**Kick-off: arc welding robot for the rental trade**

A firm that rents welding cells to small fabricators needs a six-axis arc welding robot arm, complete with torch, wire feeder and wire spool. Operators change weekly and many are beginners. Units come back with torn torch cables, bent torches and cracked end stops.

Plan for 1,000 a year at a works cost of about €12,000 each, without controller.

**Work**
- 4 kg at the tool flange, torch included; 1,412 mm reach from the base axis to the wrist centre.
- Axis speeds from the base outward: 210, 210, 210, 420, 420 and 600°/s.
- The base turns at least 150° each way, and the torch 180° each way, so that a pipe joint is closed in one pass.
- Repeatability of ±0.1 mm at the wire tip.
- 350 A with 1.2 mm wire, from standard 300 mm, 15 kg spools carried by the robot.

**Fit**
- Existing pedestals take four M16 anchors on a 320 mm square.
- The customer's controller supplies 200 V servos, 2,650 W in all.
- No more than 200 kg with a full spool, for the depot hoists.
- No more than 750 mm wide with the arm folded and facing forward, for workshop doors.

**Hard use**
- Spatter, grinding dust, 0 to 40 °C.
- The torch cable must stay close to the arm and off the fixtures.
- A sideways push of 50 N on the nozzle must stop the robot, and the torch must return to its place unaided.
- Running the base into its end stop at full speed may cost one cheap part, never a large one.
- Any motor must be changed and its axis re-zeroed on site with hand tools and simple gauges.

We build special machines. Our boring head stops at 100 mm; wider bores are milled and cannot hold a close fit. Our deburring tumbler takes nothing longer than 300 mm.

## Design

## What 4 kg at full stretch asks of each axis

The links are 160 mm out to the shoulder, 580 mm to the elbow, then 170 mm up and 650 mm along to the wrist centre. Reach is 160 + 580 + √(170² + 650²) = 1,412 mm.

I budget 20 kg for the lower arm, 25 for the elbow, 4 for the feeder, 11 for the forearm, 5 for the wrist and 4 for the load, centred 50 mm past the flange.

- J3: (25×0.10 + 11×0.46 + 5×0.80 + 4×0.93) × 9.81 = 150 N m.
- J2: (20×0.29 + 49×0.58) × 9.81 + 150 = 486 N m.
- J5: (4×0.26 + 5×0.13) × 9.81 = 17 N m.
- J4, with the wrist bent square and the forearm centred 60 mm beside its axis: √(17² + (11×0.06×9.81)²) = 18 N m.
- J1 lifts nothing, but at full stretch swings 20×0.45² + 29×0.81² + 11×1.20² + 5×1.54² + 4×1.67² = 62 kg m².

## Where cable, spool and gears go

| Choice | Option | Result |
|---|---|---|
| Torch cable | Outside, over the forearm | Wraps round the wrist when the torch turns 180°; catches on fixtures |
| | **Through hollow J4 and J6** | Stays near the axis; needs hollow reducers |
| Spool | On the elbow | 15.7 kg × 9.81 × 0.58 m = 89 N m more on J2, which has 52 to spare |
| | On the turret, axle fore and aft | 328 mm cover makes the robot about 805 mm wide |
| | **On the turret, axle crosswise** | About 640 mm wide |
| Large links | Milled from solid | The lower arm alone starts as a 738 × 184 × 86 mm block of 32 kg |
| | **Sand cast aluminium** | Hollow, with little to machine; serves the cost aim |
| J6 gears | Plain spur pair | 0.16 mm of tooth play at 44 mm radius is 0.44 mm at the wire, 122 mm off the axis |
| | **Split, sprung pinion** | No play up to 3.5 N m |

The feeder stays on the elbow, so that the torch cable is short.

## Six drives within 2,650 W

| Axis | Needs, N m | Motor and gearing | Gives, N m | Motor rpm at full speed |
|---|---|---|---|---|
| J1 | 500 at 8 rad/s² | 750 W, spur pair and cycloidal, 113:1 | 635 peak | 3,960 |
| J2 | 486 | 1,000 W, cycloidal 141:1 | 538 | 4,935 |
| J3 | 150 | 500 W, cycloidal 121:1 | 167 | 4,235 |
| J4 | 18 | 200 W, belt 40:64, strain wave 50:1 | 28 | 5,600 |
| J5 | 17 | 100 W, belt 28:48, strain wave 50:1 | 20 | 6,000 |
| J6 | 2, load 50 mm off axis | 100 W, 30:1 gearhead, gears 56:88 | 3.4 | 4,710 |

J1 to J3 take cycloidal reducers, because a strain wave unit's thin flexible cup is the wrong part to meet a beginner's crash. Their own main bearings carry the links. J4 and J5 see less and need a hollow shaft in little length, so strain wave units suit them.

Six M14 screws join the lower arm to J2. At 76 kN each, friction holds 6 × 76,000 × 0.15 × 0.048 = 3,280 N m against a 1,610 N m peak. Hardened washers spread the load on the aluminium.

The bores for the J1 to J3 reducers exceed our boring head, so they are milled 0.1 mm wide. Screw friction carries the torque, and a dowel in a radial slot sets each arm hub's angle without fighting its pilot.

## Parts that give way on purpose

**Torch.** A spring of 345 N presses a plunger on six balls on a 45 mm circle. A sideways push at the nozzle, 224 mm away, tips it at 345 × 19.5/224 = 30 N, or 35 N straight over a ball. One of two switches in series opens at 1°. The plunger tilts to 10°, then the balls guide it home.

**Base stop.** At 210°/s the outstretched arm holds 62 × 3.67²/2 = 418 J. At about 430 MPa, between its yield and tensile strength, a soft 20 mm S355 pin resists with 20³/6 × 430 MPa = 573 N m, so it bends roughly 40° to spare the castings. The turntable's cast dog then takes 573/0.036 = 16 kN; its strength is still to be calculated.

## Materials and processes

| Pieces | Material | Process |
|---|---|---|
| Base | Cast iron | Sand cast, milled |
| Turntable, turret, lower arm, elbow housing, forearm, motor hood | Aluminium A356 | Sand cast, milled |
| Wrist arm, head, nose; wrist and forearm covers | Aluminium 6061-T6 | Milled |
| Pulleys, bearing plates, front ring, adapter, sensor cap and housing | Aluminium 6061-T6 | Turned, milled |
| Spindle, pinions, scissor gear | 42CrMo4 | Turned, hobbed, hardened, ground |
| J4 hub, J1 cable tube, spool axle | Steel C45 | Turned |
| Most covers, brackets, motor plates, spool arm | Steel S235 | Laser cut, some folded |
| Sensor plunger | 16MnCr5 | Turned, case hardened |
| Torch neck; holder and tip body; nozzle | Copper; brass; copper | Bent; turned; turned |
| Feeder insulator, conduit plate | Phenolic laminate | Milled |
| Torch boot; harness grommets | Silicone; EPDM | Moulded |
| Spool cover; lid | ABS; polycarbonate | Vacuum formed |

Only the base is iron: it stands still, while moving links in iron would weigh 2.7 times as much. Castings get 1.5° of draft (base box and hood 1°) and 3 mm of stock on machined faces. Side cover, arm cover and spool arm are too long for the tumbler, so the mill breaks their edges.

Motors, reducers, bearings, seals, belts, connectors, feeder and ceramic torch parts are bought.

## Current, wire and leads

The copper neck is 14 mm across with a 2.5 mm wall: 90 mm², or 3.9 A/mm² at 350 A. Wire, feeder and torch are live, so phenolic plates isolate the feeder and the wire conduit, and an acetal hub isolates the spool.

Power, signals, welding lead and gas rise through J1's 40 mm tube and fill 35 % of it. A sleeved harness runs up the lower arm under its cover; welding lead and gas hose are strapped outside, where they can be changed quickly. The 22 mm torch cable passes J4 in a 32 mm tube and J6 in a 40 mm spindle. J6's motor lead crosses J5 in loose turns that wind like a clock spring, so it bends instead of twisting.

## Building and repairing it

1. Join J1 reducer, turntable and turret, and lower them on the base. Fit the J1 motor from above.
2. Add the J2 drive, lower arm, elbow with its J3 drive, then J4.
3. Bolt on the forearm. Lay the J5 belt before its reducer closes the tip.
4. Add the wrist, then the sensor as a closed unit, and the torch.
5. Close the covers; add feeder, spool stand and outer lines.

The J1 motor lifts out through a hatch. J2 and J3 motors are outside; the other three sit behind covers or on a slotted plate. For zeroing, a 6 mm key drops into notches at J1, J4, J5 and J6, and an 8 mm pin into holes at J2 and J3.

## Check against the brief

| Target | Verdict |
|---|---|
| 4 kg | Not shown until the links are weighed: J2 at 486 of 538 N m, J3 at 150 of 167, J5 at 17 of 20, on budgeted masses without cables and with the load centred 50 mm past the flange. J3's 167 is its reducer's rating at 15 rpm; life at the full 35 rpm is to be tested. For equal life it falls there to 167 × (15/35)^0.3 = 130, so J3 needs a larger reducer or a proven lighter duty |
| 1,412 mm reach | Met |
| Axis speeds | Met in rpm, with little or nothing in hand: J5's motor is then at its 6,000 rpm limit, J2's at 4,935 of 5,000. Lifting at full stretch, J2 needs 486 × 3.67/0.8 = 2,230 W from a 1,000 W motor, and J3 to J5 also pass their rated watts under the loads above: the motors' overload curves must cover that, or such lifts must run slower, since the 2,650 W are used up |
| Base 150°, torch 180° each way | Met: 170° and 205° |
| ±0.1 mm | To be tested, once J1's tooth play is cut |
| 350 A, 1.2 mm wire | Neck sized; the 50 mm² welding lead carries 350/50 = 7 A/mm², and the buyer's duty cycle, still to be asked, must set its size; heating to be tested |
| 300 mm spool; M16 anchors on 320 mm | Met: 310 mm inside the cover; 18 mm holes on that square |
| 200 V, 2,650 W | Met: 2,650 W |
| 200 kg | 182 kg budgeted; to be weighed |
| 750 mm wide | About 640 mm over spool lid and outer lines; how far the lines bow out with the arm folded is to be tested |
| Spatter, dust, 0 to 40 °C | To be tested |
| Cable close to the arm | To be tested with the wrist bent |
| 50 N push | Stop met by calculation, at 30 to 35 N; return to be tested |
| End stop | To be tested |
| Motor change and zeroing | Provided for, with the arm propped, since each axis' brake is in its motor; to be tried on site |
| €12,000 | Not costed, and to be priced at 1,000 a year before release; sand castings, laser-cut covers and catalogue drives serve it |

What stays open:
- J2 has only about a tenth in hand, and J3 has that only up to 15 rpm.
- J1's spur pair alone can add 0.17 mm of play at the wire at full stretch, of the 0.2 mm that ±0.1 allows. It needs a split pinion like J6's.
- The torch cable has no swivel. It takes up to 360° of twist from J4 and J6 together, and still bows out beside the forearm. If it fails a twisting test, a swivel must go in.
- The sensor gives about 35 mm at the nozzle after it trips. That covers slow knocks, not a crash at full speed; I must ask the buyer whether the controller can sense one by motor current.
- The bent stop pin is cheap, but the arm must come off the base to renew it; the depots have yet to agree.

design.py (build123d, millimetres) builds the pieces and their assembly, and ends with product, the parts list, where each made piece names the folder of its shop programs. Its other words: bodies: what moves as one, the first standing still; joins: how the copies of a body hold; joints: a tree, each at 0 in the pose drawn; couples: gears, screws, belts and cables; cables: drawn only; order: each copy with the way it comes from, and how far; show: about six seconds of the product at work; stands: false if it is held, hung or bolted down; mounted: what a wall, door or bench holds; yearly: how many are made in a year; spec: the ratings, loads, sizes and flows of such a product; drives: what moves each axis; tools: tool points with their payload; unit: two parts of one bought reducer or screw; tolerances: datums, sizes and fits that matter, by piece. Part 1 of 6:

FILE: design.py
"""Six-axis hollow-wrist arc welding robot, 4 kg, 1,412 mm reach, with torch, wire feeder and spool stand."""

import math
from dataclasses import dataclass
from functools import cache

from build123d import *


# ---------------------------------------------------------------- shop standards
DRAFT = 1.5  # sand castings
STOCK = 3  # left on cast faces that are machined
LEAD = 0.5  # lead-in chamfer of bores and spigots
PLAY = 0.04  # off the shaft, in pilots and running fits
WIDE_PLAY = 0.1  # in pilots that are too wide for the boring head; where the spigot is bought, it is added to the bore
SPIGOT_UNDER, JOURNAL_OVER, INPUT_OVER = 0.02, 0.02, 0.01  # a bought h7 spigot; an m5 and a k5 bearing seat
DOWEL_POSITION = 0.02  # the zone of each hole, where two round dowels enter two round holes
ZERO_KEY, ZERO_PIN = 6, 8  # at each axis' zero a gauge key drops into a notch on both sides of the joint, or at J2 and J3 a pin into two holes
PITCH = {3: 0.5, 4: 0.7, 5: 0.8, 6: 1, 8: 1.25, 10: 1.5, 12: 1.75, 14: 2}
CLEAR = {3: 3.4, 4: 4.5, 5: 5.5, 6: 6.6, 8: 9, 10: 11, 12: 13, 14: 15.5}
CAP_HEAD = {3: (5.5, 2.5), 4: (7, 3), 5: (8.5, 4), 6: (10, 5), 8: (13, 6), 10: (16, 8), 14: (21, 12)}  # ISO 4762: head, key
WAYS = {"+X": (1, 0, 0), "-X": (-1, 0, 0), "+Y": (0, 1, 0), "-Y": (0, -1, 0), "+Z": (0, 0, 1), "-Z": (0, 0, -1)}
ACROSS = {"X": Plane.YZ, "Y": Plane.XZ, "Z": Plane.XY}
ON_FLOOR = (Align.CENTER, Align.CENTER, Align.MIN)


def along(way, origin=(0, 0, 0)):
    """The place of a round piece whose own z points that way."""
    return Plane(origin, x_dir=(0, 1, 0) if way[1] == "X" else (1, 0, 0), z_dir=WAYS[way]).location


def spot(place, point=(0, 0, 0)):
    return tuple(round(v, 4) + 0.0 for v in (place * Pos(*point)).position)


def heading(place, way=(0, 0, 1)):
    return tuple(((place * Pos(*way)).position - place.position).normalized())


def polar(r, angle):
    return r * math.cos(math.radians(angle)), r * math.sin(math.radians(angle))


def bolt_circle(holes, d, way="+Z", centre=(0, 0, 0), start=0):
    """holes: a count, evenly spaced, or a list of angles."""
    angles = [start + 360 * k / holes for k in range(holes)] if isinstance(holes, int) else holes
    return [spot(along(way, centre), polar(d / 2, a)) for a in angles]


def at_level(axis, level, points):
    """Points of a sketch across that axis, or points in space, brought to one level."""
    k = "XYZ".index(axis)
    return [(*p[:k], level, *p[k + len(p) - 2:]) for p in points]


def grid(us, vs):
    return [(u, v) for u in us for v in vs]


def rectangle(u0, u1, v0, v1, r=0):
    return [(u0, v0, r), (u1, v0, r), (u1, v1, r), (u0, v1, r)]


# ---------------------------------------------------------------- outlines and bodies
def wrap(circles):
    """The outline that runs anticlockwise round circles (u, v, r); a negative r is a hollow corner."""
    normals = [math.atan2(b[1] - a[1], b[0] - a[0]) - math.acos((a[2] - b[2]) / math.dist(a[:2], b[:2])) for a, b in zip(circles, [*circles[1:], circles[0]])]
    rim = lambda c, angle: (c[0] + c[2] * math.cos(angle), c[1] + c[2] * math.sin(angle))
    edges = []
    for k, c in enumerate(circles):
        arrive, leave = normals[k - 1], normals[k]
        if c[2]:
            turn = (leave - arrive) % math.tau if c[2] > 0 else -((arrive - leave) % math.tau)
            edges.append(Edge.make_three_point_arc(rim(c, arrive), rim(c, arrive + turn / 2), rim(c, leave)))
        edges.append(Edge.make_line(rim(c, leave), rim(circles[(k + 1) % len(circles)], leave)))
    return Face(Wire(edges))


def rounded(corners):
    """The outline through corners (u, v, radius), anticlockwise."""
    circles = []
    for k, (u, v, r) in enumerate(corners):
        back, on = ((Vector(*c[:2]) - Vector(u, v)).normalized() for c in (corners[k - 1], corners[(k + 1) % len(corners)]))
        centre = Vector(u, v) + (back + on) * (r / abs(on.cross(back).Z) if r else 0)
        circles.append((centre.X, centre.Y, math.copysign(r, on.cross(back).Z)))
    return wrap(circles)


def disc(u, v, r):
    return Pos(u, v) * Face(Wire.make_circle(r))


def prism(outline, axis, low, high, edge=0):
    """An outline drawn across the axis, from low to high, with both rims rounded."""
    with BuildPart() as part:
        extrude(outline, amount=high - low, dir=(0, 0, 1))
        if edge:
            levels = part.edges().group_by(Axis.Z)
            fillet(levels[0] + levels[-1], edge)
    return ACROSS[axis].offset(-high if axis == "Y" else low) * part.part


def block(x0, x1, y0, y1, z0, z1, r=0):
    with BuildPart() as part:
        with Locations((x0, y0, z0)):
            Box(x1 - x0, y1 - y0, z1 - z0, align=Align.MIN)
        if r:
            fillet(part.edges(), r)
    return part.part


def rod(way, origin, d, length):
    return along(way, origin) * Solid.make_cylinder(d / 2, length)


def tapered(outline, height, edge=0, draft=DRAFT):
    """One half of a pattern: it rises from the parting with draft, and its top edge is rounded."""
    with BuildPart() as part:
        extrude(outline, amount=height, taper=draft)
        if edge:
            fillet(part.faces().sort_by(Axis.Z)[-1].edges(), edge)
    return part.part


def parted(outline, right, left, edge):
    """A side view (x, z), drawn out with draft to both sides of the parting at y = 0."""
    return Plane.XZ * (tapered(outline, right, edge) + tapered(outline, left, edge).mirror(Plane.XY))


def blend(part, r, above=-math.inf):
    """Rounds the hollow corners along which the last body meets the rest."""
    fillet(part.edges(Select.NEW).filter_by(lambda edge: edge.center().Z > above), r)


def turned(outside, inside=()):
    """A round body about z from its profiles (diameter, z), both rising."""
    inside = inside or [(0, outside[0][1]), (0, outside[-1][1])]
    with BuildPart() as part:
        with BuildSketch(Plane.XZ):
            Polygon(*[(d / 2, z) for d, z in [*outside, *inside[::-1]]], align=None)
        revolve(axis=Axis.Z)
    return part.part


def shaft(start, *steps, lead=LEAD):
    """A profile from start through steps (diameter, up to z), chamfered at each outer corner."""
    profile = []
    for k, (d, end) in enumerate(steps):
        proud = [not 0 <= n < len(steps) or (d - steps[n][0]) * lead > 3 * lead * lead for n in (k - 1, k + 1)]
        profile += [(d - 2 * lead, start), (d, start + abs(lead))] if proud[0] and lead else [(d, start)]
        profile += [(d, end - abs(lead)), (d - 2 * lead, end)] if proud[1] and lead else [(d, end)]
        start = end
    return profile


def bore(start, *steps, lead=LEAD):
    return shaft(start, *steps, lead=-lead)


def even(rows, step):
    """Rows at even steps, on curves that pass through the given ones and never overshoot them."""
    steps = [math.hypot(b[0] - a[0], max(abs(v - u) for u, v in zip(a[1:5], b[1:5]))) for a, b in zip(rows, rows[1:])]
    rates = [[(v - u) / h for u, v in zip(a, b)] for a, b, h in zip(rows, rows[1:], steps)]
    slopes = [rates[0], *([2 * p * q / (p + q) if p * q > 0 else 0 for p, q in zip(a, b)] for a, b in zip(rates, rates[1:])), rates[-1]]
    out, count = [], round(sum(steps) / step)
    for i in range(count + 1):
        s, k = i * sum(steps) / count, 0
        while k < len(steps) - 1 and s > steps[k]:
            s, k = s - steps[k], k + 1
        t, h = s / steps[k], steps[k]
        out.append([(1 + 2 * t) * (1 - t) ** 2 * a + t * (1 - t) ** 2 * h * p + t * t * (3 - 2 * t) * b + t * t * (t - 1) * h * q
                    for a, b, p, q in zip(rows[k], rows[k + 1], slopes[k], slopes[k + 1])])
    return out


def barrel(centre, r, angles, y0, y1, r0, r1):
    """Rows that follow a joint's round end."""
    return [(centre + polar(r, a)[0], y0, y1, -polar(r, a)[1], polar(r, a)[1], r0, r1) for a in angles]


def lofted(rows, step=16):
    """A cast limb along x, parted at z = 0, through rows (x, y0, y1, z0, z1, radius at y0, radius at y1)."""
    lean, sections = math.tan(math.radians(DRAFT)), []
    for x, y0, y1, z0, z1, r0, r1 in even(rows, step):
        r0, r1 = (min(r, 0.85 * z1, -0.85 * z0) for r in (r0, r1))
        corners = [(y0, 0, 0), (y0 - lean * z0, z0, r0), (y1 + lean * z0, z0, r1), (y1, 0, 0), (y1 - lean * z1, z1, r1), (y0 + lean * z1, z1, r0)]
        edges = [Edge.make_bezier(e @ 0, e @ 0 + e % 0 * e.length * 0.35, e @ 1 - e % 1 * e.length * 0.35, e @ 1) if e.geom_type == GeomType.CIRCLE else e
                 for e in rounded(corners).edges()]
        sections.append(Plane.YZ.offset(x) * Wire(edges))
    return Solid.make_loft(sections)


BACKLASH = 0.08  # off the teeth of each gear


def involute(module, teeth):
    """A 20 degree spur gear's outline, with a gap on +x."""
    pitch = module * teeth / 2
    base, root, tip = pitch * math.cos(math.radians(20)), pitch - 1.25 * module, pitch + module
    roll = lambda r: math.degrees(math.tan(math.acos(min(base / r, 1))) - math.acos(min(base / r, 1)))
    half = lambda r: 90 / teeth - math.degrees(BACKLASH / 2 / pitch) + roll(pitch) - roll(r)
    edges = []
    for k in range(teeth):
        middle = (k + 0.5) * 360 / teeth
        up, down = ([polar(r, middle + side * half(r)) for r in (root, pitch, tip)] for side in (-1, 1))
        edges += [Edge.make_three_point_arc(*up), Edge.make_line(up[2], down[2]), Edge.make_three_point_arc(*down[::-1]),
                  Edge.make_line(down[0], polar(root, middle + 360 / teeth - half(root)))]
    return Face(Wire(edges))


def hexagon(flats, low, high):
    return prism(rounded([(*polar(flats / math.sqrt(3), 60 * k), 0) for k in range(6)]), "Z", low, high)


# ---------------------------------------------------------------- machined features; way points from the metal to the spindle
@dataclass
class Holes:
    """Drilled from points on the face. kind: "drill", "tap" or "ream". A blind thread is drilled three pitches deeper."""
    name: str
    way: str
    points: list
    d: float
    depth: float
    kind: str = "drill"
    blind: bool = False
    fine: float = 0

    @property
    def pitch(self):
        return self.fine or PITCH[self.d]

    @property
    def core(self):
        return round(self.d - (self.pitch - 0.01 if self.kind != "ream" else 0.2 if self.d <= 13 else 0.5), 1)

    @property
    def drilled(self):
        return self.depth + (0 if not self.blind else 1 if self.kind == "ream" else 3 * self.pitch)

    def cutters(self):
        profile = [(self.d, -self.depth - (0 if self.blind else 0.5)), (self.d, 0.5)]
        if self.blind:
            profile = [(self.core, -self.drilled), (self.core, -self.depth), *profile]
        return [along(self.way, p) * turned(profile) for p in self.points]

    def threads(self):
        return [{"male": False, "d": self.d, "pitch": self.pitch, "from": p, "to": spot(along(self.way, p), (0, 0, -self.depth))} for p in self.points]


def tapped(name, way, points, d, depth, blind=True, fine=0):
    return Holes(name, way, points, d, depth, "tap", blind, fine)


@dataclass
class Seat:
    """A round face or bore, by the middle of its floor. cored: the width that is open before. fit: bored to H7, with a lead-in."""
    name: str
    way: str
    points: list
    d: float
    height: float
    cored: float = 0
    fit: bool = False

    def cutters(self):
        mouth = [(self.d, self.height - LEAD), (self.d + 2 * LEAD, self.height)] if self.fit else [(self.d, self.height)]
        return [along(self.way, p) * turned([(self.d, 0), *mouth]) for p in self.points]


@dataclass
class Flat:
    """A face or pocket at a level, cleared to a height within its outline by a cutter of that size."""
    name: str
    way: str
    level: float
    outline: Face
    height: float
    cutter: float = 20

    def cutters(self):
        low = self.level if self.way[0] == "+" else self.level - self.height
        return [prism(self.outline, self.way[1], low, low + self.height)]


@dataclass
class Slot:
    """A straight slot with round ends, by the ends of its floor's middle line."""
    name: str
    way: str
    start: tuple
    end: tuple
    width: float
    height: float
    cutter: float

    def cutters(self):
        place = along(self.way, self.start)
        u, v, _ = spot(place.inverse(), self.end)
        return [place * prism(wrap([(0, 0, self.width / 2), (u, v, self.width / 2)]), "Z", 0, self.height)]


def zero_notch(way, centre, angle, floor, rim, height):
    """Runs in from the rim toward a joint's axis, as far as the radius floor."""
    start, end = (spot(along(way, centre), polar(r, angle)) for r in (rim + ZERO_KEY, floor + ZERO_KEY / 2))
    return Slot("zero notch", way, start, end, ZERO_KEY, height, ZERO_KEY - 1)


DOWEL_SLOT, DOWEL_FLOAT, DOWEL_DEPTH = 8.02, 1, 12  # for an 8 m6 dowel, ISO 2338


def dowel_slot(way, centre, dowel):
    """Points at the pilot or first dowel that centres a piece, so that the dowel in it only sets the angle."""
    out = (Vector(dowel) - Vector(centre)).normalized() * DOWEL_FLOAT
    floor = Vector(dowel) - Vector(WAYS[way]) * DOWEL_DEPTH
    return Slot("dowel slot", way, tuple(floor - out), tuple(floor + out), DOWEL_SLOT, DOWEL_DEPTH, 6)


CROSS_CUT, SLIT = 1, 2


@dataclass(frozen=True)
class Clamp:
    """A hub about z, cut half through at its root and slit on +x. A cap screw that bears at y = seat draws it shut."""
    bore: float
    d: float
    root: float
    end: float
    screw: int
    seat: float

    @property
    def head(self):
        return self.bore / 2 + self.screw, self.seat, (self.root + CROSS_CUT + self.end) / 2

    @property
    def slit(self):
        floor = self.root + CROSS_CUT / 2
        return Slot("slit", "+Z", (self.d / 2 + SLIT, 0, floor), (self.bore / 2 - SLIT, 0, floor), SLIT, self.end - floor, SLIT)

    @property
    def holes(self):
        x, _, z = self.head
        far = math.ceil(math.sqrt((self.d / 2) ** 2 - (x - self.screw / 2) ** 2))
        return [Seat("counterbore", "+Y", [self.head], 2 * self.screw, self.d / 2 - self.seat), Holes("clamp screw", "+Y", [self.head], CLEAR[self.screw], self.seat - SLIT / 2),
                tapped("clamp thread", "+Y", [(x, -SLIT / 2, z)], self.screw, far - SLIT / 2, False)]

    def cutters(self):
        return [block(0, self.d, -self.d, self.d, self.root, self.root + CROSS_CUT), *[cutter for feature in (self.slit, *self.holes) for cutter in feature.cutters()]]


def machine(features):
    if features:
        add([cutter for feature in features for cutter in feature.cutters()], mode=Mode.SUBTRACT)


@dataclass
class Flange:
    """Folded from the edge start-end of a sheet that lies to its left; a positive angle folds up. holes: (along the edge, past the bend, d)."""
    start: tuple
    end: tuple
    angle: float
    length: float
    holes: tuple = ()


@dataclass
class Sheet:
    """A sheet on z = 0. holes: (x, y, d), cut; taps: (x, y, thread), drilled and tapped; windows: outlines."""
    thickness: float
    outline: Face
    holes: list = ()
    taps: list = ()
    windows: list = ()
    flanges: list = ()
    radius: float = 0

    def root(self, flange):
        """x along the flange's edge, y into the sheet."""
        return Plane((*flange.start, 0), x_dir=Vector(*flange.end) - Vector(*flange.start), z_dir=(0, 0, 1)).location

    def hinge(self, flange):
        return self.thickness + self.radius if flange.angle > 0 else -self.radius

    def leg(self, flange):
        """The same place at the end of the bend."""
        return self.root(flange) * Pos(0, 0, self.hinge(flange)) * Rot(-flange.angle, 0, 0) * Pos(0, 0, -self.hinge(flange))


@dataclass
class Gasket:
    """A flat frame, by the corners (x, y, radius) of its outline and its window. holes: (x, y, d)."""
    outline: list
    window: list
    holes: list


def sized(points, d):
    return [(*p[:2], d) for p in points]


def sheet_piece(sheet):
    t = sheet.thickness
    with BuildPart() as part:
        with BuildSketch():
            add(sheet.outline)
            for window in sheet.windows:
                add(window, mode=Mode.SUBTRACT)
            for x, y, d in [*sheet.holes, *sheet.taps]:
                with Locations((x, y)):
                    Circle(d / 2, mode=Mode.SUBTRACT)
        extrude(amount=t)
        for flange in sheet.flanges:
            width = math.dist(flange.start, flange.end)
            hinge = Axis((0, 0, sheet.hinge(flange)), (-math.copysign(1, flange.angle), 0, 0))
            add(sheet.root(flange) * Solid.revolve(Plane.XZ * rounded(rectangle(0, width, 0, t)), abs(flange.angle), hinge))
            add(sheet.leg(flange) * block(0, width, -flange.length, 0, 0, t))
            for s, h, d in flange.holes:
                add(sheet.leg(flange) * rod("+Z", (s, -h, 0), d, t), mode=Mode.SUBTRACT)
    return part.part


# ---------------------------------------------------------------- axes
J2_OUT, J2_UP = 160, 430
ARM_LENGTH = 580
J4_RISE, FOREARM_LENGTH = 170, 650
WRIST_LENGTH = 210
POSE = {"J1": 0, "J2": -6, "J3": 35, "J4": -54, "J5": 46, "J6": 98}  # from: lower arm upright, forearm square to it, wrist straight
TRAVEL = {"J1": (-170, 170), "J2": (-90, 155), "J3": (-180, 95), "J4": (-155, 155), "J5": (-135, 135), "J6": (-205, 205)}

FLOOR = Location()
ARM_AT = Pos(J2_OUT, 0, J2_UP) * Rot(0, POSE["J2"], 0)
ELBOW_AT = ARM_AT * Pos(0, 0, ARM_LENGTH) * Rot(0, POSE["J3"], 0)
FOREARM_AT = ELBOW_AT * Pos(FOREARM_LENGTH, 0, J4_RISE) * Rot(POSE["J4"], 0, 0)
WRIST_AT = FOREARM_AT * Rot(0, POSE["J5"], 0)
TOOL_AT = WRIST_AT * along("+X", (WRIST_LENGTH, 0, 0)) * Rot(0, 0, POSE["J6"] - 90)


def on_j2(y):
    return J2_OUT, y, J2_UP


def on_j4(x, y=0):
    return x, y, J4_RISE


@dataclass(frozen=True)
class Motor:
    watts: int
    square: float
    stator: float
    brake: float
    encoder: float
    flange: float
    pilot: float
    bolt_circle: float
    bolt: int
    shaft: float
    reach: float
    key: float
    grams: int
    socket_sunk: float = 0

    @property
    def length(self):
        return self.stator + self.brake + self.encoder

    @property
    def socket(self):
        return self.square / 2 - self.socket_sunk, 0, self.encoder / 2 - self.length

    def bolts(self, way="+Z", centre=(0, 0, 0)):
        return bolt_circle(4, self.bolt_circle, way, centre, 45)


J1_MOTOR = Motor(750, 80, 80, 28, 27, 8, 70, 90, 6, 16, 35, 5, 3500)
J2_MOTOR = Motor(1000, 130, 85, 37, 28, 12, 110, 145, 8, 22, 45, 6, 7500)
J3_MOTOR = Motor(500, 130, 68, 37, 28, 12, 110, 145, 8, 22, 45, 6, 5800)
J4_MOTOR = Motor(200, 60, 48, 28, 22, 6, 50, 70, 4, 14, 30, 0, 1350)
FLAT_MOTOR = Motor(100, 60, 36, 24, 22, 6, 50, 70, 4, 8, 25, 0, 1050)  # J5
J6_MOTOR = Motor(100, 40, 52, 26, 20, 5, 30, 46, 4, 8, 18, 0, 650, 4)
MOTOR_SPIGOT = 3
RING_CORD, RING_GROOVE, RING_DEPTH = 2, 2.8, 1.6  # O-rings, squeezed by a fifth


# ---------------------------------------------------------------- J2 and J3 reducers: mounting face at z = 0, output up; the main sizes of their types
@dataclass(frozen=True)
class Cycloid:
    size: str
    ratio: int
    flange_d: float
    flange: float
    pilot: float
    spigot: float
    nose: float
    output_d: float
    output: float
    case_circle: float
    case_bolt: int
    hub_circle: float
    hub_bolt: int
    hub_ring: float
    motor_gap: float
    grams: tuple

    def case_bolts(self, way="+Z", centre=(0, 0, 0)):
        return bolt_circle(16, self.case_circle, way, centre, 11.25)

    def hub_bolts(self, way="+Z", centre=(0, 0, 0)):
        return bolt_circle(6, self.hub_circle, way, centre)

    def hub_dowel(self, way="+Z", centre=(0, 0, 0)):
        return spot(along(way, centre), (0, self.hub_circle / 2))


MOTOR_FACE, J2_FACE, J3_FACE = 45, -35, -41  # y of the seats on turret and elbow
J2_GEAR = Cycloid("80N", 141, 189, 24, 160, 20, 37, 135, 47, 174, 8, 96, 14, 72, MOTOR_FACE - J2_FACE, (3400, 5900, 420))  # its carrier is tapped to order, for six large screws
J3_GEAR = Cycloid("20E", 121, 145, 20, 124, 15, 31, 105, 41, 135, 6, 72, 10, 50, MOTOR_FACE - J3_FACE, (1700, 3000, 380))
HARD_WASHERS = {10: (10.5, 20, 2), 14: (15, 28, 2.5)}  # 300 HV: they bring 38 and 76 kN down to 180 MPa on the castings
INPUT_D, INPUT_HUB_D, INPUT_END = 26, 38, 15

# ---------------------------------------------------------------- base
BASE_D, BASE_TOP, BASE_WALL = 344, 158, 9
FOOT, FOOT_R, FOOT_TOP, ANCHOR_D = 160, 32, 28, 18  # four M16 anchors on a 320 square
FOOT_RIB, FOOT_RIB_SLOPE = [(150, 46, 7), (222, 25, 7)], 36  # along each edge of a foot that the box leaves free
BOX_BACK, BOX_HALF, BOX_TOP = -306, 104, 146
WEB_UNDER, J1_SEAT = 56, 72
J1_CARRIER_D, J1_CASE_D, J1_FLANGE_D, J1_FLANGE = 150, 182, 222, 24  # hollow reducer 50C
J1_HUB_CIRCLE, J1_CASE_CIRCLE, J1_RATIO, J1_REDUCER_TOP = 120, 204, 32.54, 134
J1_MODULE, J1_PINION_TEETH, J1_GEAR_TEETH = 1.25, 25, 87
J1_CENTRES = J1_MODULE * (J1_PINION_TEETH + J1_GEAR_TEETH) / 2
J1_TUBE_D, J1_TUBE_BORE, J1_TUBE_CIRCLE, J1_TUBE_FLANGE = 45, 40, 58, 5
J1_SLEEVE_D, J1_SLEEVE_END, J1_HUB_RING, J1_CASE_RING = 58, 104, 100, 127
# New grease goes in over the gears and drives the old down through the carrier into a sump, and by a hose to a plug on the connector plate
SUMP_D, SUMP_FLOOR, DRAIN_ANGLE = 98, J1_SEAT - 2, 140
DRAIN_PORT = (*polar(43, DRAIN_ANGLE), WEB_UNDER)
# The turntable's dog meets a soft steel pin at 171 degrees, 36 over its root. The pin takes 400 J by bending 40 degrees under 13 to 19 kN, and is then renewed
STOP_R, STOP_SEAT, STOP_D, STOP_SOCKET, STOP_STEP, STOP_HEIGHT = 138, 84, 20, 36, 16, 68
STOP_PIN = shaft(-STOP_SOCKET, (STOP_D + 0.04, STOP_STEP), (STOP_D - 0.2, STOP_HEIGHT), lead=1), ()
STOP_BOSS = STOP_SEAT - STOP_SOCKET - 8
PAD_D, PAD_HEIGHT, J3_PAD_HEIGHT, J5_PAD_HEIGHT = 22, 12, 30, 22
J1_ZERO = (90, 162)  # angle, radius
ANCHORS = grid((-FOOT, FOOT), (-FOOT, FOOT))
FOOT_HOLES = Holes("locating holes", "+Z", bolt_circle(4, 384, centre=(0, 0, FOOT_TOP), start=45), 8, FOOT_TOP + STOCK)
LID_SCREWS = grid((-292, -196), (-86, 86))
PLATE_SCREWS = grid((-90, 90), (16, 70, 122))
BASE_CUTS = [
    Flat("sole", "-Z", 0, rounded(rectangle(-340, 225, -225, 225, 45)), STOCK + 1, 80),
    Seat("underside of the web", "-Z", [(0, 0, WEB_UNDER)], 146, 6, 36),
    Holes("carrier bolts", "-Z", bolt_circle(9, J1_HUB_CIRCLE, centre=(0, 0, WEB_UNDER)), CLEAR[10], 24),
    tapped("tube screws", "-Z", bolt_circle(4, J1_TUBE_CIRCLE, centre=(0, 0, WEB_UNDER), start=45), 4, 9),
    Seat("top of the web", "+Z", [(0, 0, J1_SEAT + 4)], 186, 4, 36),
    Seat("carrier pilot", "+Z", [(0, 0, J1_SEAT)], J1_CARRIER_D + WIDE_PLAY, 4, 36, True),
    Seat("sump", "+Z", [(0, 0, SUMP_FLOOR)], SUMP_D, J1_SEAT - SUMP_FLOOR, 36),
    Seat("tube bore", "+Z", [(0, 0, WEB_UNDER - 1)], J1_TUBE_D, SUMP_FLOOR - WEB_UNDER + 1, 36, True),
    tapped("drain port", "-Z", [DRAIN_PORT], 10, SUMP_FLOOR - WEB_UNDER, False, 1),
    Seat("anchor faces", "+Z", at_level("Z", FOOT_TOP - 3, ANCHORS), 38, 4),
    Holes("anchor holes", "+Z", at_level("Z", FOOT_TOP - 3, ANCHORS), ANCHOR_D, FOOT_TOP - 3),
    Holes("stop socket", "+Z", [(-STOP_R, 0, STOP_SEAT)], STOP_D, STOP_SOCKET, "ream", True),
    Holes("drift hole", "-Z", [(-STOP_R, 0, STOP_BOSS)], CLEAR[10], 8),
    zero_notch("+Z", (0, 0, BASE_TOP - 10), *J1_ZERO, BASE_D / 2, 10),
    Seat("tube seal", "-Z", [(0, 0, WEB_UNDER + RING_GROOVE)], J1_TUBE_D + 2 * RING_DEPTH, RING_GROOVE, 36),
    Flat("lid face", "+Z", BOX_TOP, rounded(rectangle(-330, -184, -120, 120, 12)), 5),
    tapped("lid screws", "+Z", at_level("Z", BOX_TOP, LID_SCREWS), 5, 11),
    Flat("plate face", "-X", BOX_BACK, rounded(rectangle(-130, 130, -25, 175, 45)), STOCK + 1, 80),
    tapped("plate screws", "-X", at_level("X", BOX_BACK, PLATE_SCREWS), 5, 10),
]
BOARD_HOLES = grid((-26, 26), (-19, 19))
BOARD_CENTRE, BATTERY_CENTRE, BATTERY_SCREWS, STANDOFF = (-243, 35), (-243, -38), 40, 10
LID_OUTLINE, BOX_OPENING = rectangle(BOX_BACK, -186, -98, 98, 6), rectangle(-284, -202, -76, 76, 10)
BOX_LID = Sheet(3, rounded(LID_OUTLINE),
                [*sized(LID_SCREWS, CLEAR[5]), *[(BOARD_CENTRE[0] + x, BOARD_CENTRE[1] + y, 4.2) for x, y in BOARD_HOLES],
                 *[(BATTERY_CENTRE[0] + s * BATTERY_SCREWS / 2, BATTERY_CENTRE[1], CLEAR[3]) for s in (-1, 1)]])
# The two lids that look upward lie on closed-cell EPDM sponge, squeezed by a third. The other covers go on machined faces with liquid gasket
GASKET, GASKET_FITTED = 3, 2
BOX_GASKET = Gasket(LID_OUTLINE, BOX_OPENING, sized(LID_SCREWS, CLEAR[5]))
SOCKETS, SOCKET_SCREWS = [(-52, 70), (2, 70)], grid((-16, 16), (-41.5, 41.5))  # size 10B bulkhead housings, holes 32 x 83
DRAIN_OUTLET, WELD_INLET, GAS_INLET = grid([56], (36, 70, 104))
SOCKET_TAPS, EARTH_SCREW = [(y + u, z + v) for y, z in SOCKETS for u, v in SOCKET_SCREWS], (-25, 104)
CONNECTOR_PLATE = Sheet(4, rounded(rectangle(-98, 98, 6, BOX_TOP - 2, 6)), [*sized(PLATE_SCREWS, CLEAR[5]), (*WELD_INLET, 20.5), *sized([GAS_INLET, DRAIN_OUTLET], 10.5)],
                        sized([*SOCKET_TAPS, EARTH_SCREW], 4), [rounded(rectangle(y - 17, y + 17, z - 32, z + 32, 3)) for y, z in SOCKETS])
J1_TUBE_LENGTH = 124
J1_TUBE = shaft(-J1_TUBE_FLANGE, (69, 0), (J1_TUBE_D - PLAY, J1_TUBE_LENGTH)), bore(-J1_TUBE_FLANGE, (J1_TUBE_BORE, J1_TUBE_LENGTH), lead=1)

# ---------------------------------------------------------------- turntable and turret
TABLE_D, TABLE_UNDER, TABLE_TOP, TABLE_FOOT = 340, 163, 180, 120
GEAR_ROOF, J1_SEAL, J1_BEARING, PRELOAD_WASHER = 160, (J1_TUBE_D, 58, 7), (55, 72, 9), 0.8  # the centre gear's wheel runs between the reducer's bearing and this one
J1_BEARING_SEAT = GEAR_ROOF + J1_BEARING[2] + PRELOAD_WASHER
TURRET_BOLTS = bolt_circle(8, 274, start=22.5)
TURRET_DOWELS, TURRET_BOLT_FACE = bolt_circle([0, 180], 274), TABLE_UNDER + 4
J1_GREASE = [(x, -50, TABLE_TOP) for x in (-50, 50)]  # behind the side cover
TABLE_CUTS = [
    Flat("top face", "+Z", TABLE_TOP, rounded(rectangle(-190, 190, -190, 190, 60)), STOCK + 1, 80),
    Seat("motor pilot", "+Z", [(0, J1_CENTRES, TABLE_TOP - 4)], J1_MOTOR.pilot, 4, fit=True),
    Seat("pinion way", "+Z", [(0, J1_CENTRES, GEAR_ROOF - 0.5)], 36, TABLE_TOP - GEAR_ROOF - 3.5),
    Seat("cable way", "+Z", [(0, 0, GEAR_ROOF - 4)], 48, TABLE_TOP - GEAR_ROOF + 4),
    tapped("motor screws", "+Z", J1_MOTOR.bolts("+Z", (0, J1_CENTRES, TABLE_TOP)), 6, 10),
    Holes("turret bolts", "+Z", at_level("Z", TABLE_TOP, TURRET_BOLTS), CLEAR[10], TABLE_TOP - TABLE_UNDER),
    Holes("dowel holes", "+Z", at_level("Z", TABLE_TOP, TURRET_DOWELS), 8, 10, "ream", True),
    tapped("grease inlet and vent", "+Z", J1_GREASE, 10, TABLE_TOP - GEAR_ROOF, False, 1),
    zero_notch("+Z", (0, 0, TABLE_UNDER - 0.5), *J1_ZERO, TABLE_D / 2, TABLE_TOP - TABLE_UNDER + 0.5),
    Seat("foot", "-Z", [(0, 0, TABLE_FOOT)], 316, STOCK + 1, 160),
    Seat("gear chamber", "-Z", [(0, 0, GEAR_ROOF)], 178, 4),
    Seat("chamber wall", "-Z", [(0, 0, GEAR_ROOF)], 178, GEAR_ROOF - TABLE_FOOT, 150),
    Seat("reducer pilot", "-Z", [(0, 0, TABLE_FOOT + 16)], J1_CASE_D + WIDE_PLAY, 16, 178, True),
    Seat("bearing seat", "-Z", [(0, 0, J1_BEARING_SEAT)], J1_BEARING[1], J1_BEARING_SEAT - GEAR_ROOF, 48, True),
    Seat("seal bore", "-Z", [(0, 0, J1_BEARING_SEAT + J1_SEAL[2])], J1_SEAL[1], J1_SEAL[2], 48, True),
    Seat("bolt faces", "-Z", at_level("Z", TURRET_BOLT_FACE, TURRET_BOLTS), 22, 5, CLEAR[10]),
    tapped("reducer bolts", "-Z", bolt_circle(8, J1_CASE_CIRCLE, centre=(0, 0, TABLE_FOOT), start=22.5), 10, 19),
]
PINION_HUB, PINION_FACE, PINION_END = 5, 22, 36  # from the motor's flange
J1_PINION = shaft(PINION_HUB, (27, PINION_FACE), (J1_MODULE * (J1_PINION_TEETH + 2), PINION_END), lead=0.3), bore(PINION_HUB, (J1_MOTOR.shaft, PINION_END))

TURRET_BACK, TURRET_SIDE, POST_FACE, DECK_TOP, SHELF_TOP, HUMP_TOP = -182, -172, 152, 303, 294, 333
TURRET_SOLE, TURRET_RING, TURRET_OPENING = TABLE_TOP - STOCK, 206, 244
HOUSING_R = 105
DECK = [(TURRET_BACK, TURRET_SOLE, 0), (175, TURRET_SOLE, 0), (175, 222, 15), (128, DECK_TOP, 15), (-10, DECK_TOP, 200), (TURRET_BACK, 290, 12)]
HUMP = [(TURRET_BACK - 3, TURRET_SOLE, 0), (168, TURRET_SOLE, 0), (168, HUMP_TOP, 30), (-45, HUMP_TOP, 40), (-95, SHELF_TOP, 30), (TURRET_BACK - 3, SHELF_TOP, 14)]
HUMP_PLAN = [(-200, -60, 0), (190, -60, 0), (190, 20, 0), (128, 112, 50), (40, 175, 0), (-200, 175, 0)]
HOUSING = [(J2_OUT, J2_UP, HOUSING_R), (22, 358, -28), (30, 300, 12), (155, 205, 14)]
HOUSING_RIB = [(20, 300, 0), (146, 300, 0), (146, 362, 20), (60, 425, 30), (20, 430, 0)]
DECK_ROOM = [(-168, TURRET_RING, 8), (160, TURRET_RING, 8), (118, 289, 10), (-10, 289, 100), (-168, 277, 8)]
HUMP_ROOM = [(-171, TURRET_RING, 8), (152, TURRET_RING, 8), (158, 321, 22), (-42, 321, 30), (-92, 282, 40), (-171, 282, 8)]
HUMP_ROOM_PLAN = [(-200, -60, 0), (179, -60, 0), (179, 19, 0), (121, 105, 42), (24, 175, 0), (-200, 175, 0)]
HOUSING_ROOM = [(100, 226, 8), (165, 226, 10), (224, 350, 10), (160, 328, 60), (100, 318, 8)]
SIDE_WINDOW = [(-136, TURRET_RING + 1, 10), (140, TURRET_RING + 1, 10), (112, 280, 10), (-20, 280, 50), (-136, 268, 10)]
HARNESS_D, HARNESS_GAP, NOTCH_DEPTH, NOTCH_CORNER = 34, 44, 48, 6
# A grommet on each end of the harness fills its notch, and the cover squeezes it in
GROMMET_START, GROMMET_LENGTH, GROMMET_GRIP = 30, 26, 0.8
TURRET_PLUGS, TURRET_PLUG_TILT = (104, 240), 75  # the harness leaves toward J2's axis, behind the arm at its lowest
SIDE_SCREWS = [(-147, 269), (-147, 192), (0, 288), (84, 288), (158, 192), (5, 192), (150, 216)]
REAR_SCREWS = [(-168, 194), (-168, 245)]
SPARE_SCREW, TIE_SCREWS = (-168, TURRET_SIDE, 272), grid((56, 70), [212])  # they close the threads for more cable clamps
POST_X, POST_BOLTS = -41, (258, 300)
SLOPE = math.tan(math.radians(DRAFT))
EYES = [Pos(x, y, top - SLOPE * abs(y)) * Rot(-math.copysign(DRAFT, y), 0, turn) for x, y, top, turn in [(42, -146, DECK_TOP, 20), (-122, 128, SHELF_TOP, 0)]]
EYE_THREAD = tapped("eye thread", "+Z", [(0, 0, 0)], 10, 24, False)
HATCH_HALF, HATCH_SEAT, HATCH_UNDER = J1_MOTOR.square / 2 + 2, 324, 310  # the J1 motor lifts out under the plate on the hump
HATCH_SCREWS, MOTOR_LID_HALF = grid((-25, 25), (-49, 49)), (47, 55)
HATCH_GASKET = Gasket(rectangle(*[s * half for half in MOTOR_LID_HALF for s in (-1, 1)], 6), rectangle(-HATCH_HALF, HATCH_HALF, -HATCH_HALF, HATCH_HALF, 10),
                      sized(HATCH_SCREWS, CLEAR[4]))
MOTOR_LID = Sheet(3, rounded(HATCH_GASKET.outline), HATCH_GASKET.holes)
# The J1 motor's socket looks up, beside its encoder: the plug goes on and comes off through the open hatch
J1_PLUG_SIZE, J1_SHELF = (22, 11, 30), 5
J1_SOCKET = Plane((35, 0, J1_MOTOR.encoder - J1_MOTOR.length - J1_SHELF), x_dir=(0, 0, -1), z_dir=(0, 1, 0)).location
HATCH_AT, HATCH_THREADS = Pos(0, J1_CENTRES, HATCH_SEAT), tapped("lid screws", "+Z", at_level("Z", 0, HATCH_SCREWS), 4, 8.5)
J2_LEAD, J2_LEAD_HOLE, BREATHER = 11, (14, POST_FACE + STOCK, 262), (-143, -90, 288)
J2_GREASE = (J2_OUT, 8, J2_UP + HOUSING_R - 4)
J2_ZERO, J3_ZERO, ZERO_LUG_LEFT = (-32, 110), (0, -94), 8  # the zero pins' places about their axes: x, z
J2_LUG = rectangle(J2_OUT + J2_ZERO[0] - 15, J2_OUT + J2_ZERO[0] + 15, J2_UP + 84, J2_UP + J2_ZERO[1] + 10, 5)


def zero_hole(x, z, face):
    return [Seat("lug face", "-Y", [(x, face, z)], 52, STOCK + 1), Holes("zero pin", "-Y", [(x, face, z)], ZERO_PIN, ZERO_LUG_LEFT - face, "ream")]


def reducer_seat(gear, motor, centre, face, rim):
    """The machining that J2 and J3 share: a reducer on the right, its motor on the left."""
    right, left = (centre[0], face, centre[2]), (centre[0], MOTOR_FACE, centre[2])
    return [
        Seat("reducer face", "-Y", [right], rim, STOCK + 1, gear.pilot - 12),
        Seat("reducer pilot", "-Y", at_level("Y", face + gear.spigot + 2, [centre]), gear.pilot + WIDE_PLAY, gear.spigot + 2, gear.pilot - 12, True),
        tapped("reducer screws", "-Y", gear.case_bolts("-Y", right), gear.case_bolt, 18),
        Seat("motor face", "+Y", [left], 174, STOCK + 1, motor.pilot - 12),
        Seat("motor pilot", "+Y", at_level("Y", MOTOR_FACE - 6, [centre]), motor.pilot, 6, motor.pilot - 12, True),
        tapped("motor screws", "+Y", motor.bolts("+Y", left), motor.bolt, 16),
    ]


TURRET_CUTS = [
    Flat("sole", "-Z", TABLE_TOP, rounded(rectangle(-215, 205, -205, 185, 45)), STOCK + 1, 80),
    tapped("turntable bolts", "-Z", at_level("Z", TABLE_TOP, TURRET_BOLTS), 10, 17.5),
    Holes("dowel hole", "-Z", at_level("Z", TABLE_TOP, TURRET_DOWELS[:1]), 8, DOWEL_DEPTH, "ream", True),
    dowel_slot("-Z", *at_level("Z", TABLE_TOP, TURRET_DOWELS)),
    Flat("side face", "-Y", TURRET_SIDE, rounded(rectangle(-210, 205, 150, 330, 45)), STOCK + 1, 80),
    tapped("cover screws", "-Y", at_level("Y", TURRET_SIDE, SIDE_SCREWS + REAR_SCREWS), 5, 12),
    tapped("spare screw", "-Y", [SPARE_SCREW], 5, 13.5),
    *reducer_seat(J2_GEAR, J2_MOTOR, on_j2(0), J2_FACE, 214),
    *zero_hole(J2_OUT + J2_ZERO[0], J2_UP + J2_ZERO[1], J2_FACE),
    Flat("post pad", "+Y", POST_FACE, rounded(rectangle(POST_X - 32, POST_X + 32, 230, 350, 12)), STOCK + 1),
    tapped("post bolts", "+Y", [(POST_X, POST_FACE, z) for z in POST_BOLTS], 8, 17),
    Holes("motor lead", "+Y", [J2_LEAD_HOLE], 25, 12),
    Seat("breather face", "+Z", [BREATHER], 34, 6),
    Holes("breather", "+Z", [BREATHER], 25, 12),
    Seat("grease pad", "+Z", [J2_GREASE], 26, 5),
    tapped("grease inlet", "+Z", [J2_GREASE], 10, 27, False, 1),
]
CLAMP_SPAN, CLAMP_FOOT, PLUG_SCREWS = 50, 2, 28


def pair(centre, span, angle):
    return [(centre[0] + u, centre[1] + v) for u, v in (polar(span / 2, angle), polar(-span / 2, angle))]


TURRET_CLAMP = ((146, 264), -40)
SIDE_COVER = Sheet(4, rounded([(-158, 182, 4), (184, 182, 8), (184, 258, 8), (154, 288, 8), (99, 298, 20), (-10, 298, 100), (-158, 286, 4)]),
                   sized(SIDE_SCREWS, CLEAR[5]) + sized(pair(TURRET_PLUGS, PLUG_SCREWS, TURRET_PLUG_TILT + 90), CLEAR[4]),
                   sized(pair(TURRET_CLAMP[0], CLAMP_SPAN, TURRET_CLAMP[1]) + TIE_SCREWS, 4))
REAR_BACK, REAR_LEFT, REAR_LOW, REAR_HIGH, REAR_DEPTH = -230, -62, 182, 254, 45
WELD_OUTLET, GAS_OUTLET = (-201, 206), (-201, 239)
REAR_RIGHT = TURRET_SIDE + 2
REAR_BOX = Sheet(2, rounded(rectangle(REAR_RIGHT, REAR_LEFT, REAR_LOW, REAR_HIGH)), radius=2, flanges=[
    Flange((REAR_RIGHT + 1, REAR_LOW), (REAR_LEFT - 1, REAR_LOW), 90, REAR_DEPTH),
    Flange((REAR_LEFT - 1, REAR_HIGH), (REAR_RIGHT + 1, REAR_HIGH), 90, REAR_DEPTH),
    Flange((REAR_LEFT, REAR_LOW + 1), (REAR_LEFT, REAR_HIGH - 1), 90, REAR_DEPTH),
    Flange((REAR_RIGHT, REAR_HIGH - 1), (REAR_RIGHT, REAR_LOW + 1), 90, 66,
           [(REAR_HIGH - 1 - z, x - REAR_BACK - 4, d) for x, z, d in [*sized(REAR_SCREWS, CLEAR[5]), (*WELD_OUTLET, 20.5), (*GAS_OUTLET, 10.5)]])])

# ---------------------------------------------------------------- lower arm: origin on J2, z toward J3
HUB_FACE, ARM_SIDE, J2_BOLT_FACE, J3_BOLT_FACE = -76, -162, -107, -104
ARM_ROWS = [  # along z: right, left, front, back, edge radii
    *barrel(0, 92, (172, 160, 145, 125, 105), -111, -73, 9, 4),
    (0, -114, -73, -92, 92, 10, 4),
    (45, -130, -73, -86, 81, 11, 5),
    (90, -156, -74, -75, 76, 11, 10),
    (130, -166, -77, -67, 77, 10, 16),
    (220, -166, -81, -55, 81, 10, 18),
    (340, -166, -82, -48, 83, 10, 18),
    (445, -166, -80, -52, 82, 10, 18),
    (495, -155, -76, -57, 73, 12, 12),
    (540, -130, -73, -63, 66, 12, 6),
    (580, -113, -73, -66, 66, 10, 4),
    *barrel(ARM_LENGTH, 66, (70, 50, 33, 20, 9), -108, -73, 9, 4),
]
ARM_CHANNEL = [(-69, -62, 60), (79, -62, 60), (21, 155, 150), (19, 430, 150), (58, 628, 46), (-46, 628, 46), (-57, 400, 300), (-52, 135, 150)]
ARM_FLOOR = -110
ARM_RELIEF = [(-128, 30, 0), (-128, 100, 30), (-168, 156, 0), (-190, 156, 0), (-190, 30, 0)]  # the front wall is low where it sweeps over the harness: y, z
ARM_POCKETS = [(-61, 37, 135, 232), (-66, 32, 244, 340), (-67, 32, 352, 448)]  # between the ribs
ARM_SCREWS = [(-61, 140), (30, 162), (-65, 346), (28, 346), (-65, 436), (30, 424)]
ARM_CLAMPS, HARNESS_SADDLE = [((-10, 168), 0), ((-10, 398), 0)], (-16, 208)
ARM_PADS = [("+X", (61, -108, 150)), ("+X", (50, -108, 462))]
ARM_GREASE = [(0, J2_BOLT_FACE, 0), (0, J3_BOLT_FACE, ARM_LENGTH)]


def hub_seat(gear, z, face, bolt_face):
    floor = face - gear.output
    return [
        Seat("carrier pilot", "+Y", [(0, floor, z)], gear.output_d + WIDE_PLAY, HUB_FACE - floor, fit=True),
        Seat("bolt face", "-Y", [(0, bolt_face, z)], gear.hub_circle + CAP_HEAD[gear.hub_bolt][0] + 3, 8),
        Seat("washer seats", "-Y", gear.hub_bolts("-Y", (0, bolt_face, z)), HARD_WASHERS[gear.hub_bolt][1] + 2, 20),
        dowel_slot("+Y", (0, floor, z), gear.hub_dowel("-Y", (0, floor, z))),
        Holes("carrier bolts", "-Y", gear.hub_bolts("-Y", (0, bolt_face, z)), CLEAR[gear.hub_bolt], floor - bolt_face),
        tapped("grease outlet", "-Y", [(0, bolt_face, z)], 10, floor - bolt_face, False, 1),
    ]


ARM_CUTS = [
    Flat("hub faces", "+Y", HUB_FACE, rounded(rectangle(-140, 140, -140, ARM_LENGTH + 120, 45)), STOCK + 2, 80),
    *hub_seat(J2_GEAR, 0, J2_FACE, J2_BOLT_FACE),
    *hub_seat(J3_GEAR, ARM_LENGTH, J3_FACE, J3_BOLT_FACE),
    Holes("zero pins", "+Y", [(J2_ZERO[0], HUB_FACE, J2_ZERO[1]), (J3_ZERO[0], HUB_FACE, ARM_LENGTH + J3_ZERO[1])], ZERO_PIN, 12, "ream", True),
    Flat("cover face", "-Y", ARM_SIDE, rounded(rectangle(-110, 90, 70, 510, 45)), 5, 80),
    tapped("cover screws", "-Y", at_level("Y", ARM_SIDE, ARM_SCREWS), 5, 11),
    *[cut for way, p in ARM_PADS for cut in (Seat("pad seat", way, [p], PAD_D + 2, 8), tapped("pad thread", way, [p], 6, 12))],
]
ARM_COVER = Sheet(4, rounded([(-70, 126, 6), (48, 150, 6), (39, 330, 400), (41, 434, 6), (-75, 450, 6), (-76, 300, 400)]),
                  sized(ARM_SCREWS, CLEAR[5]) + sized(pair(HARNESS_SADDLE, CLAMP_SPAN, 0), CLEAR[4]),
                  [hole for centre, angle in ARM_CLAMPS for hole in sized(pair(centre, CLAMP_SPAN, angle), 4)])

# ---------------------------------------------------------------- toothed belts, 3M
BELT_PITCH, BELT_CORD, BELT_BACK, GROOVE_D, GROOVE_DEPTH, CREST_R, CREST_ASIDE = 3, 0.38, 1.2, 2, 1.3, 0.3, 1.34


@dataclass(frozen=True)
class Pulley:
    """Teeth from z = 0, then a flange, then the clamp hub."""
    teeth: int
    width: float
    bore: float
    hub_d: float
    screw: int

    @property
    def tip(self):
        return round(self.teeth * BELT_PITCH / math.pi - 2 * BELT_CORD, 2)

    @property
    def clamp(self):
        root = self.width + 1
        return Clamp(self.bore, self.hub_d, root, root + CROSS_CUT + 2 * self.screw + 2, self.screw, 2 * self.screw - 1)

    @property
    def profiles(self):
        root, end = self.clamp.root, self.clamp.end
        return shaft(0, (self.tip, self.width), (round(self.tip + 3), root), (self.hub_d, end), lead=0.3), bore(0, (self.bore, end), lead=0.3)

    @property
    def grooves(self):
        return bolt_circle(self.teeth, self.tip - 2 * GROOVE_DEPTH + GROOVE_D)

    def outline(self, offset=0):
        """Round grooves, whose flanks open out to rounded crests."""
        crests = self.tip / 2 - CREST_R
        crest = lambda k, side: (*polar(crests, 360 * k / self.teeth + side * math.degrees(CREST_ASIDE / crests)), CREST_R + offset)
        return wrap([c for k, (x, y, _) in enumerate(self.grooves) for c in (crest(k, -1), (x, y, offset - GROOVE_D / 2), crest(k, 1))])


def centres(belt, small, large):
    """Shaft distance of two pulleys in a belt of that length."""
    straight, step = belt - BELT_PITCH * (small.teeth + large.teeth) / 2, large.tip - small.tip
    return round((straight + math.sqrt(straight ** 2 - 2 * step ** 2)) / 4, 1)


J4_DRIVER, J4_DRIVEN = Pulley(40, 11, J4_MOTOR.shaft, 33, 4), Pulley(64, 11, 45, 62, 4)
J5_DRIVER, J5_DRIVEN = Pulley(28, 7.5, FLAT_MOTOR.shaft, 23, 3), Pulley(48, 7.5, 25, 41, 3)
J4_CENTRES, J5_CENTRES = centres(432, J4_DRIVER, J4_DRIVEN), centres(810, J5_DRIVER, J5_DRIVEN)
WAVE_RATIO = 50
# The strain wave units are open ones. Each input shaft runs in two sealed ball bearings, which keep the grease in with a fraction of a lip seal's drag
J4_BEARING, J5_BEARING, BEARING_PLATE, BEARING_BOSS = (J4_DRIVEN.bore, 58, 7), (J5_DRIVEN.bore, 37, 7), 4, 5

# ---------------------------------------------------------------- elbow: origin on J3, x along J4
BARREL_R, DRUM_R, LOBE_R = 85, 103, 49

DRUM_BACK, DRUM_FRONT, ELBOW_SIDE, FEEDER_PAD = 112, 218, -150, 88
J4_WALL, J4_SEAT, J4_BELT = 146, 160, 122
J4_BODY_D, J4_BODY, J4_FLANGE_D, J4_FLANGE, J4_FIXED_CIRCLE, J4_OUTPUT_CIRCLE = 118, 28, 142, 15, 100, 132  # hollow strain wave unit, size 32
J4_OUTPUT = J4_SEAT + J4_BODY + 1 + J4_FLANGE
J4_SPLINE_D = 110
J4_BEARING_PLATE = (shaft(-BEARING_BOSS, (66, 0), (J4_BODY_D - WIDE_PLAY, BEARING_PLATE + 3)),
                    bore(-BEARING_BOSS, (J4_BEARING[1] - 5, BEARING_PLATE - J4_BEARING[2]), (J4_BEARING[1], BEARING_PLATE), (J4_SPLINE_D + PLAY, BEARING_PLATE + 3)))
J4_PLATE_CUTS = [Holes("reducer screws", "-Z", bolt_circle(8, J4_FIXED_CIRCLE, start=22.5), CLEAR[5], BEARING_PLATE)]
J3_LUG = rectangle(J3_ZERO[0] - 12, J3_ZERO[0] + 12, J3_ZERO[1] - 10, -72, 5)
GAUGE_PAD, GAUGE_PAD_TOP, LOBE_PLUG = rectangle(194, 214, -23, 23, 3), J4_RISE + DRUM_R + 6, on_j4(DRUM_FRONT + STOCK, J4_CENTRES + 10)
ELBOW_WEB = [(0, 0, BARREL_R), (200, 110, 16), (135, 125, 12), (107, 100, -9), (-28, 77, 14)]
ELBOW_RECESS = [(90, -8, 9), (154, 60, 9), (72, 60, 9)]
DRUM = [(0, J4_RISE, DRUM_R), (121, 75, -40), (J4_CENTRES, J4_RISE, LOBE_R), (121, 265, -40), (0, J4_RISE, DRUM_R),
        (-68, 284, -26), (-108, 259, 14), (ELBOW_SIDE + 5, 263, 8), (ELBOW_SIDE + 5, 108, 8), (-90, 75, -22)]
BELT_ROOM = [(0, J4_RISE, 59), (J4_CENTRES, J4_RISE, 31)]
LOBE_ROOM = [(70, J4_RISE, 52), (J4_CENTRES, J4_RISE, 38)]
ELBOW_BOX, ELBOW_BOX_FLOOR = rectangle(124, 206, 114, 258, 12), -97
ELBOW_PLUGS, ELBOW_PLUG_TILT = (168, 151), 36
ELBOW_SCREWS = [(118, 262), (211, 262), (118, 190), (211, 190), (206, 108)]
ELBOW_CLAMPS = [((146, 152), -54), ((178, 246), 0)]  # the upper one starts lead and hose on their arch over the cable box
BELT_SCREWS = [(y, J4_RISE + z) for y, z in [(-67, 0), (-15, 65), (-42, -52), (75, 52.5), (75, -52.5)]]
J4_PLATE_SCREWS = [(J4_CENTRES + y, J4_RISE + z) for y, z in [(-10, 42), (-10, -42), (39, 0)]]
RING_D, RING_PILOT, RING_CIRCLE, RING_FLANGE, RING_START = 196, 156, 180, 9, 13.5
LEAD_OUTLET, BLANKING_PLUG = (-122, 204), (182, -122, 270)
LEAD_FAN, LEAD_BEND = DRUM_BACK - 21, 3  # the level at which the leads fan out behind the outlet, and their bend radius in diameters
BOX_PAD, BOX_PAD_TOP = rectangle(DRUM_BACK - 2, 145, -145, -100, 5), 280
BRACKET_SCREWS = grid((-24, 26), (-22, 26))
J3_GREASE, LOBE_SCREW = (4 - BARREL_R, 4, 0), (DRUM_FRONT + 1.5, 112, 185)
ELBOW_CUTS = [
    *reducer_seat(J3_GEAR, J3_MOTOR, (0, 0, 0), J3_FACE, 174),
    *zero_hole(*J3_ZERO, J3_FACE),
    Flat("box face", "-Y", ELBOW_SIDE, rounded(rectangle(85, 245, 75, 300, 45)), STOCK + 1, 80),
    tapped("box screws", "-Y", at_level("Y", ELBOW_SIDE, ELBOW_SCREWS), 4, 9.5),
    Flat("back face", "-X", DRUM_BACK, rounded(rectangle(-160, 195, 107.5, BOX_PAD_TOP + 6, 12)), STOCK + 2, 16),
    Seat("back of the wall", "-X", [on_j4(J4_WALL)], 112, STOCK + 2, 60),
    Holes("reducer screws", "-X", bolt_circle(8, J4_FIXED_CIRCLE, "-X", on_j4(J4_WALL), 22.5), CLEAR[5], 21),
    tapped("belt cover and motor plate screws", "-X", at_level("X", DRUM_BACK, BELT_SCREWS + J4_PLATE_SCREWS), 5, 11),
    Seat("grease pad", "-X", [J3_GREASE], 20, 5),
    tapped("grease inlet", "-X", [J3_GREASE], 10, 25, False, 1),
    Holes("lead outlet", "-X", [(DRUM_BACK, *LEAD_OUTLET)], 25, 14),
    Seat("front face", "+X", [on_j4(DRUM_FRONT)], RING_D + 2, STOCK + 1, 140),
    Seat("ring pilot", "+X", [on_j4(DRUM_FRONT - 6)], RING_PILOT, 6, 140, True),
    Seat("front of the wall", "+X", [on_j4(J4_SEAT + 4)], 136, STOCK + 1, 60),
    Seat("reducer pilot", "+X", [on_j4(J4_SEAT)], J4_BODY_D, 4, 60, True),
    tapped("ring screws", "+X", bolt_circle(8, RING_CIRCLE, "+X", on_j4(DRUM_FRONT), RING_START), 5, 10),
    Seat("plug face", "+Z", [BLANKING_PLUG], 40, STOCK + 1),
    Holes("spare cable entry", "+Z", [BLANKING_PLUG], 25, 14),
    Holes("core vent", "+X", [LOBE_PLUG], 11, 20),
    Seat("screw face", "+X", [LOBE_SCREW], 11, STOCK),
    tapped("accessory screw", "+X", [LOBE_SCREW], 5, 13.5),
    tapped("gauge screws", "+Z", at_level("Z", GAUGE_PAD_TOP, grid([204], (-13, 13))), 4, 7),
    tapped("accessory screws", "+Z", at_level("Z", J4_RISE + DRUM_R - 1, grid([160], (-16, 16))), 4, 6),
    Flat("feeder pad", "+Z", FEEDER_PAD, rounded(rectangle(-60, 48, -60, 64, 12)), STOCK + 1),
    tapped("bracket screws", "+Z", at_level("Z", FEEDER_PAD, BRACKET_SCREWS), 6, 12),
]
# The J4 motor's plate slides in to take the belt and out to tension it. The cover goes on last, so that both runs lie open to a finger and a gauge.
BELT_SLACK, BELT_TAKE_UP, J4_PLATE_EDGE = 3, 1.5, J4_CENTRES - 33
J4_MOTOR_PLATE = Sheet(6, wrap([(J4_PLATE_EDGE + 3, J4_RISE + 51, 3), (J4_PLATE_EDGE + 3, J4_RISE - 51, 3), (J4_CENTRES, J4_RISE, LOBE_R)]),
                       [(J4_CENTRES, J4_RISE, J4_MOTOR.pilot + 0.5)], [(y, z, J4_MOTOR.bolt) for _, y, z in J4_MOTOR.bolts("+X", on_j4(0, J4_CENTRES))],
                       [wrap([(y - BELT_TAKE_UP, z, CLEAR[5] / 2), (y + BELT_SLACK, z, CLEAR[5] / 2)]) for y, z in J4_PLATE_SCREWS])
BELT_COVER = Sheet(3, wrap([(0, J4_RISE, 75), (-42, J4_RISE - 53, 9), (J4_PLATE_EDGE - 4, J4_RISE - 59, 3), (J4_PLATE_EDGE - 4, J4_RISE + 53, 3)]),
                   [*sized(BELT_SCREWS, CLEAR[5]), (0, J4_RISE, 37)])
ELBOW_COVER = Sheet(4, rounded(rectangle(DRUM_BACK, DRUM_FRONT, 101, 270, 8)), sized(ELBOW_SCREWS + pair(ELBOW_PLUGS, PLUG_SCREWS, ELBOW_PLUG_TILT + 90), CLEAR[4]),
                    [hole for centre, angle in ELBOW_CLAMPS for hole in sized(pair(centre, CLAMP_SPAN, angle), 4)])
J4_SEAL = (85, 105, 10)
J4_TUBE_D, J4_TUBE_WALL, J4_TUBE_ENDS, J4_TUBE_SLOT = 35, 1.5, (-552, -322), (-398, -350, 20)  # x on the forearm
J4_TUBE_SEAT = 34.8  # the drawn tube is ground to fit this bore of the hub, which holds it clear of the fast hollow shaft
HUB_FLANGE, HUB_LENGTH, HUB_CIRCLE, HUB_PILOT = 12, 43, 62, 90
FRONT_RING = ([*shaft(-4, (RING_PILOT - WIDE_PLAY, 0), (RING_D, RING_FLANGE))[:-2], (RING_D, RING_FLANGE - 2), (RING_D - 4, RING_FLANGE), (164, RING_FLANGE), (128, 19)],
              bore(-4, (148, 1), (90, 9), (J4_SEAL[1], 19)))
RING_CUTS = [Seat("counterbores", "+Z", bolt_circle(8, RING_CIRCLE, centre=(0, 0, 4), start=RING_START), 10, RING_FLANGE - 4),
             Holes("ring screws", "+Z", bolt_circle(8, RING_CIRCLE, centre=(0, 0, 4), start=RING_START), CLEAR[5], 4),
             zero_notch("+Z", (0, 0, 12), 90, 56, 78, 7)]
HUB_BEARING = 4
HUB_SEAT = HUB_BEARING + J4_BEARING[2] + PRELOAD_WASHER
J4_HUB = (shaft(0, (J4_FLANGE_D, HUB_FLANGE), (J4_SEAL[0] - PLAY, HUB_LENGTH)),
          bore(0, (HUB_PILOT, HUB_BEARING), (J4_BEARING[1], HUB_SEAT), (J4_BEARING[1] - 7, HUB_SEAT + 2), (J4_TUBE_SEAT, HUB_LENGTH)))
HUB_DOWEL = polar(HUB_CIRCLE / 2, 0)
HUB_CUTS = [tapped("reducer screws", "-Z", bolt_circle(8, J4_OUTPUT_CIRCLE), 5, HUB_FLANGE, False),
            tapped("forearm screws", "+Z", bolt_circle(6, HUB_CIRCLE, centre=(0, 0, HUB_LENGTH), start=30), 6, 14),
            Holes("dowel hole", "+Z", [(*HUB_DOWEL, HUB_LENGTH)], 5, 6, "ream", True)]

FEEDER_TILT, FEEDER_HALF, INSULATOR, WIRE_HEIGHT = 11, 45, 15, 62
INSULATOR_SCREWS, FEEDER_SCREWS = grid((-130, -30), (-28, 28)), grid((-108, -52), (-30, 30))
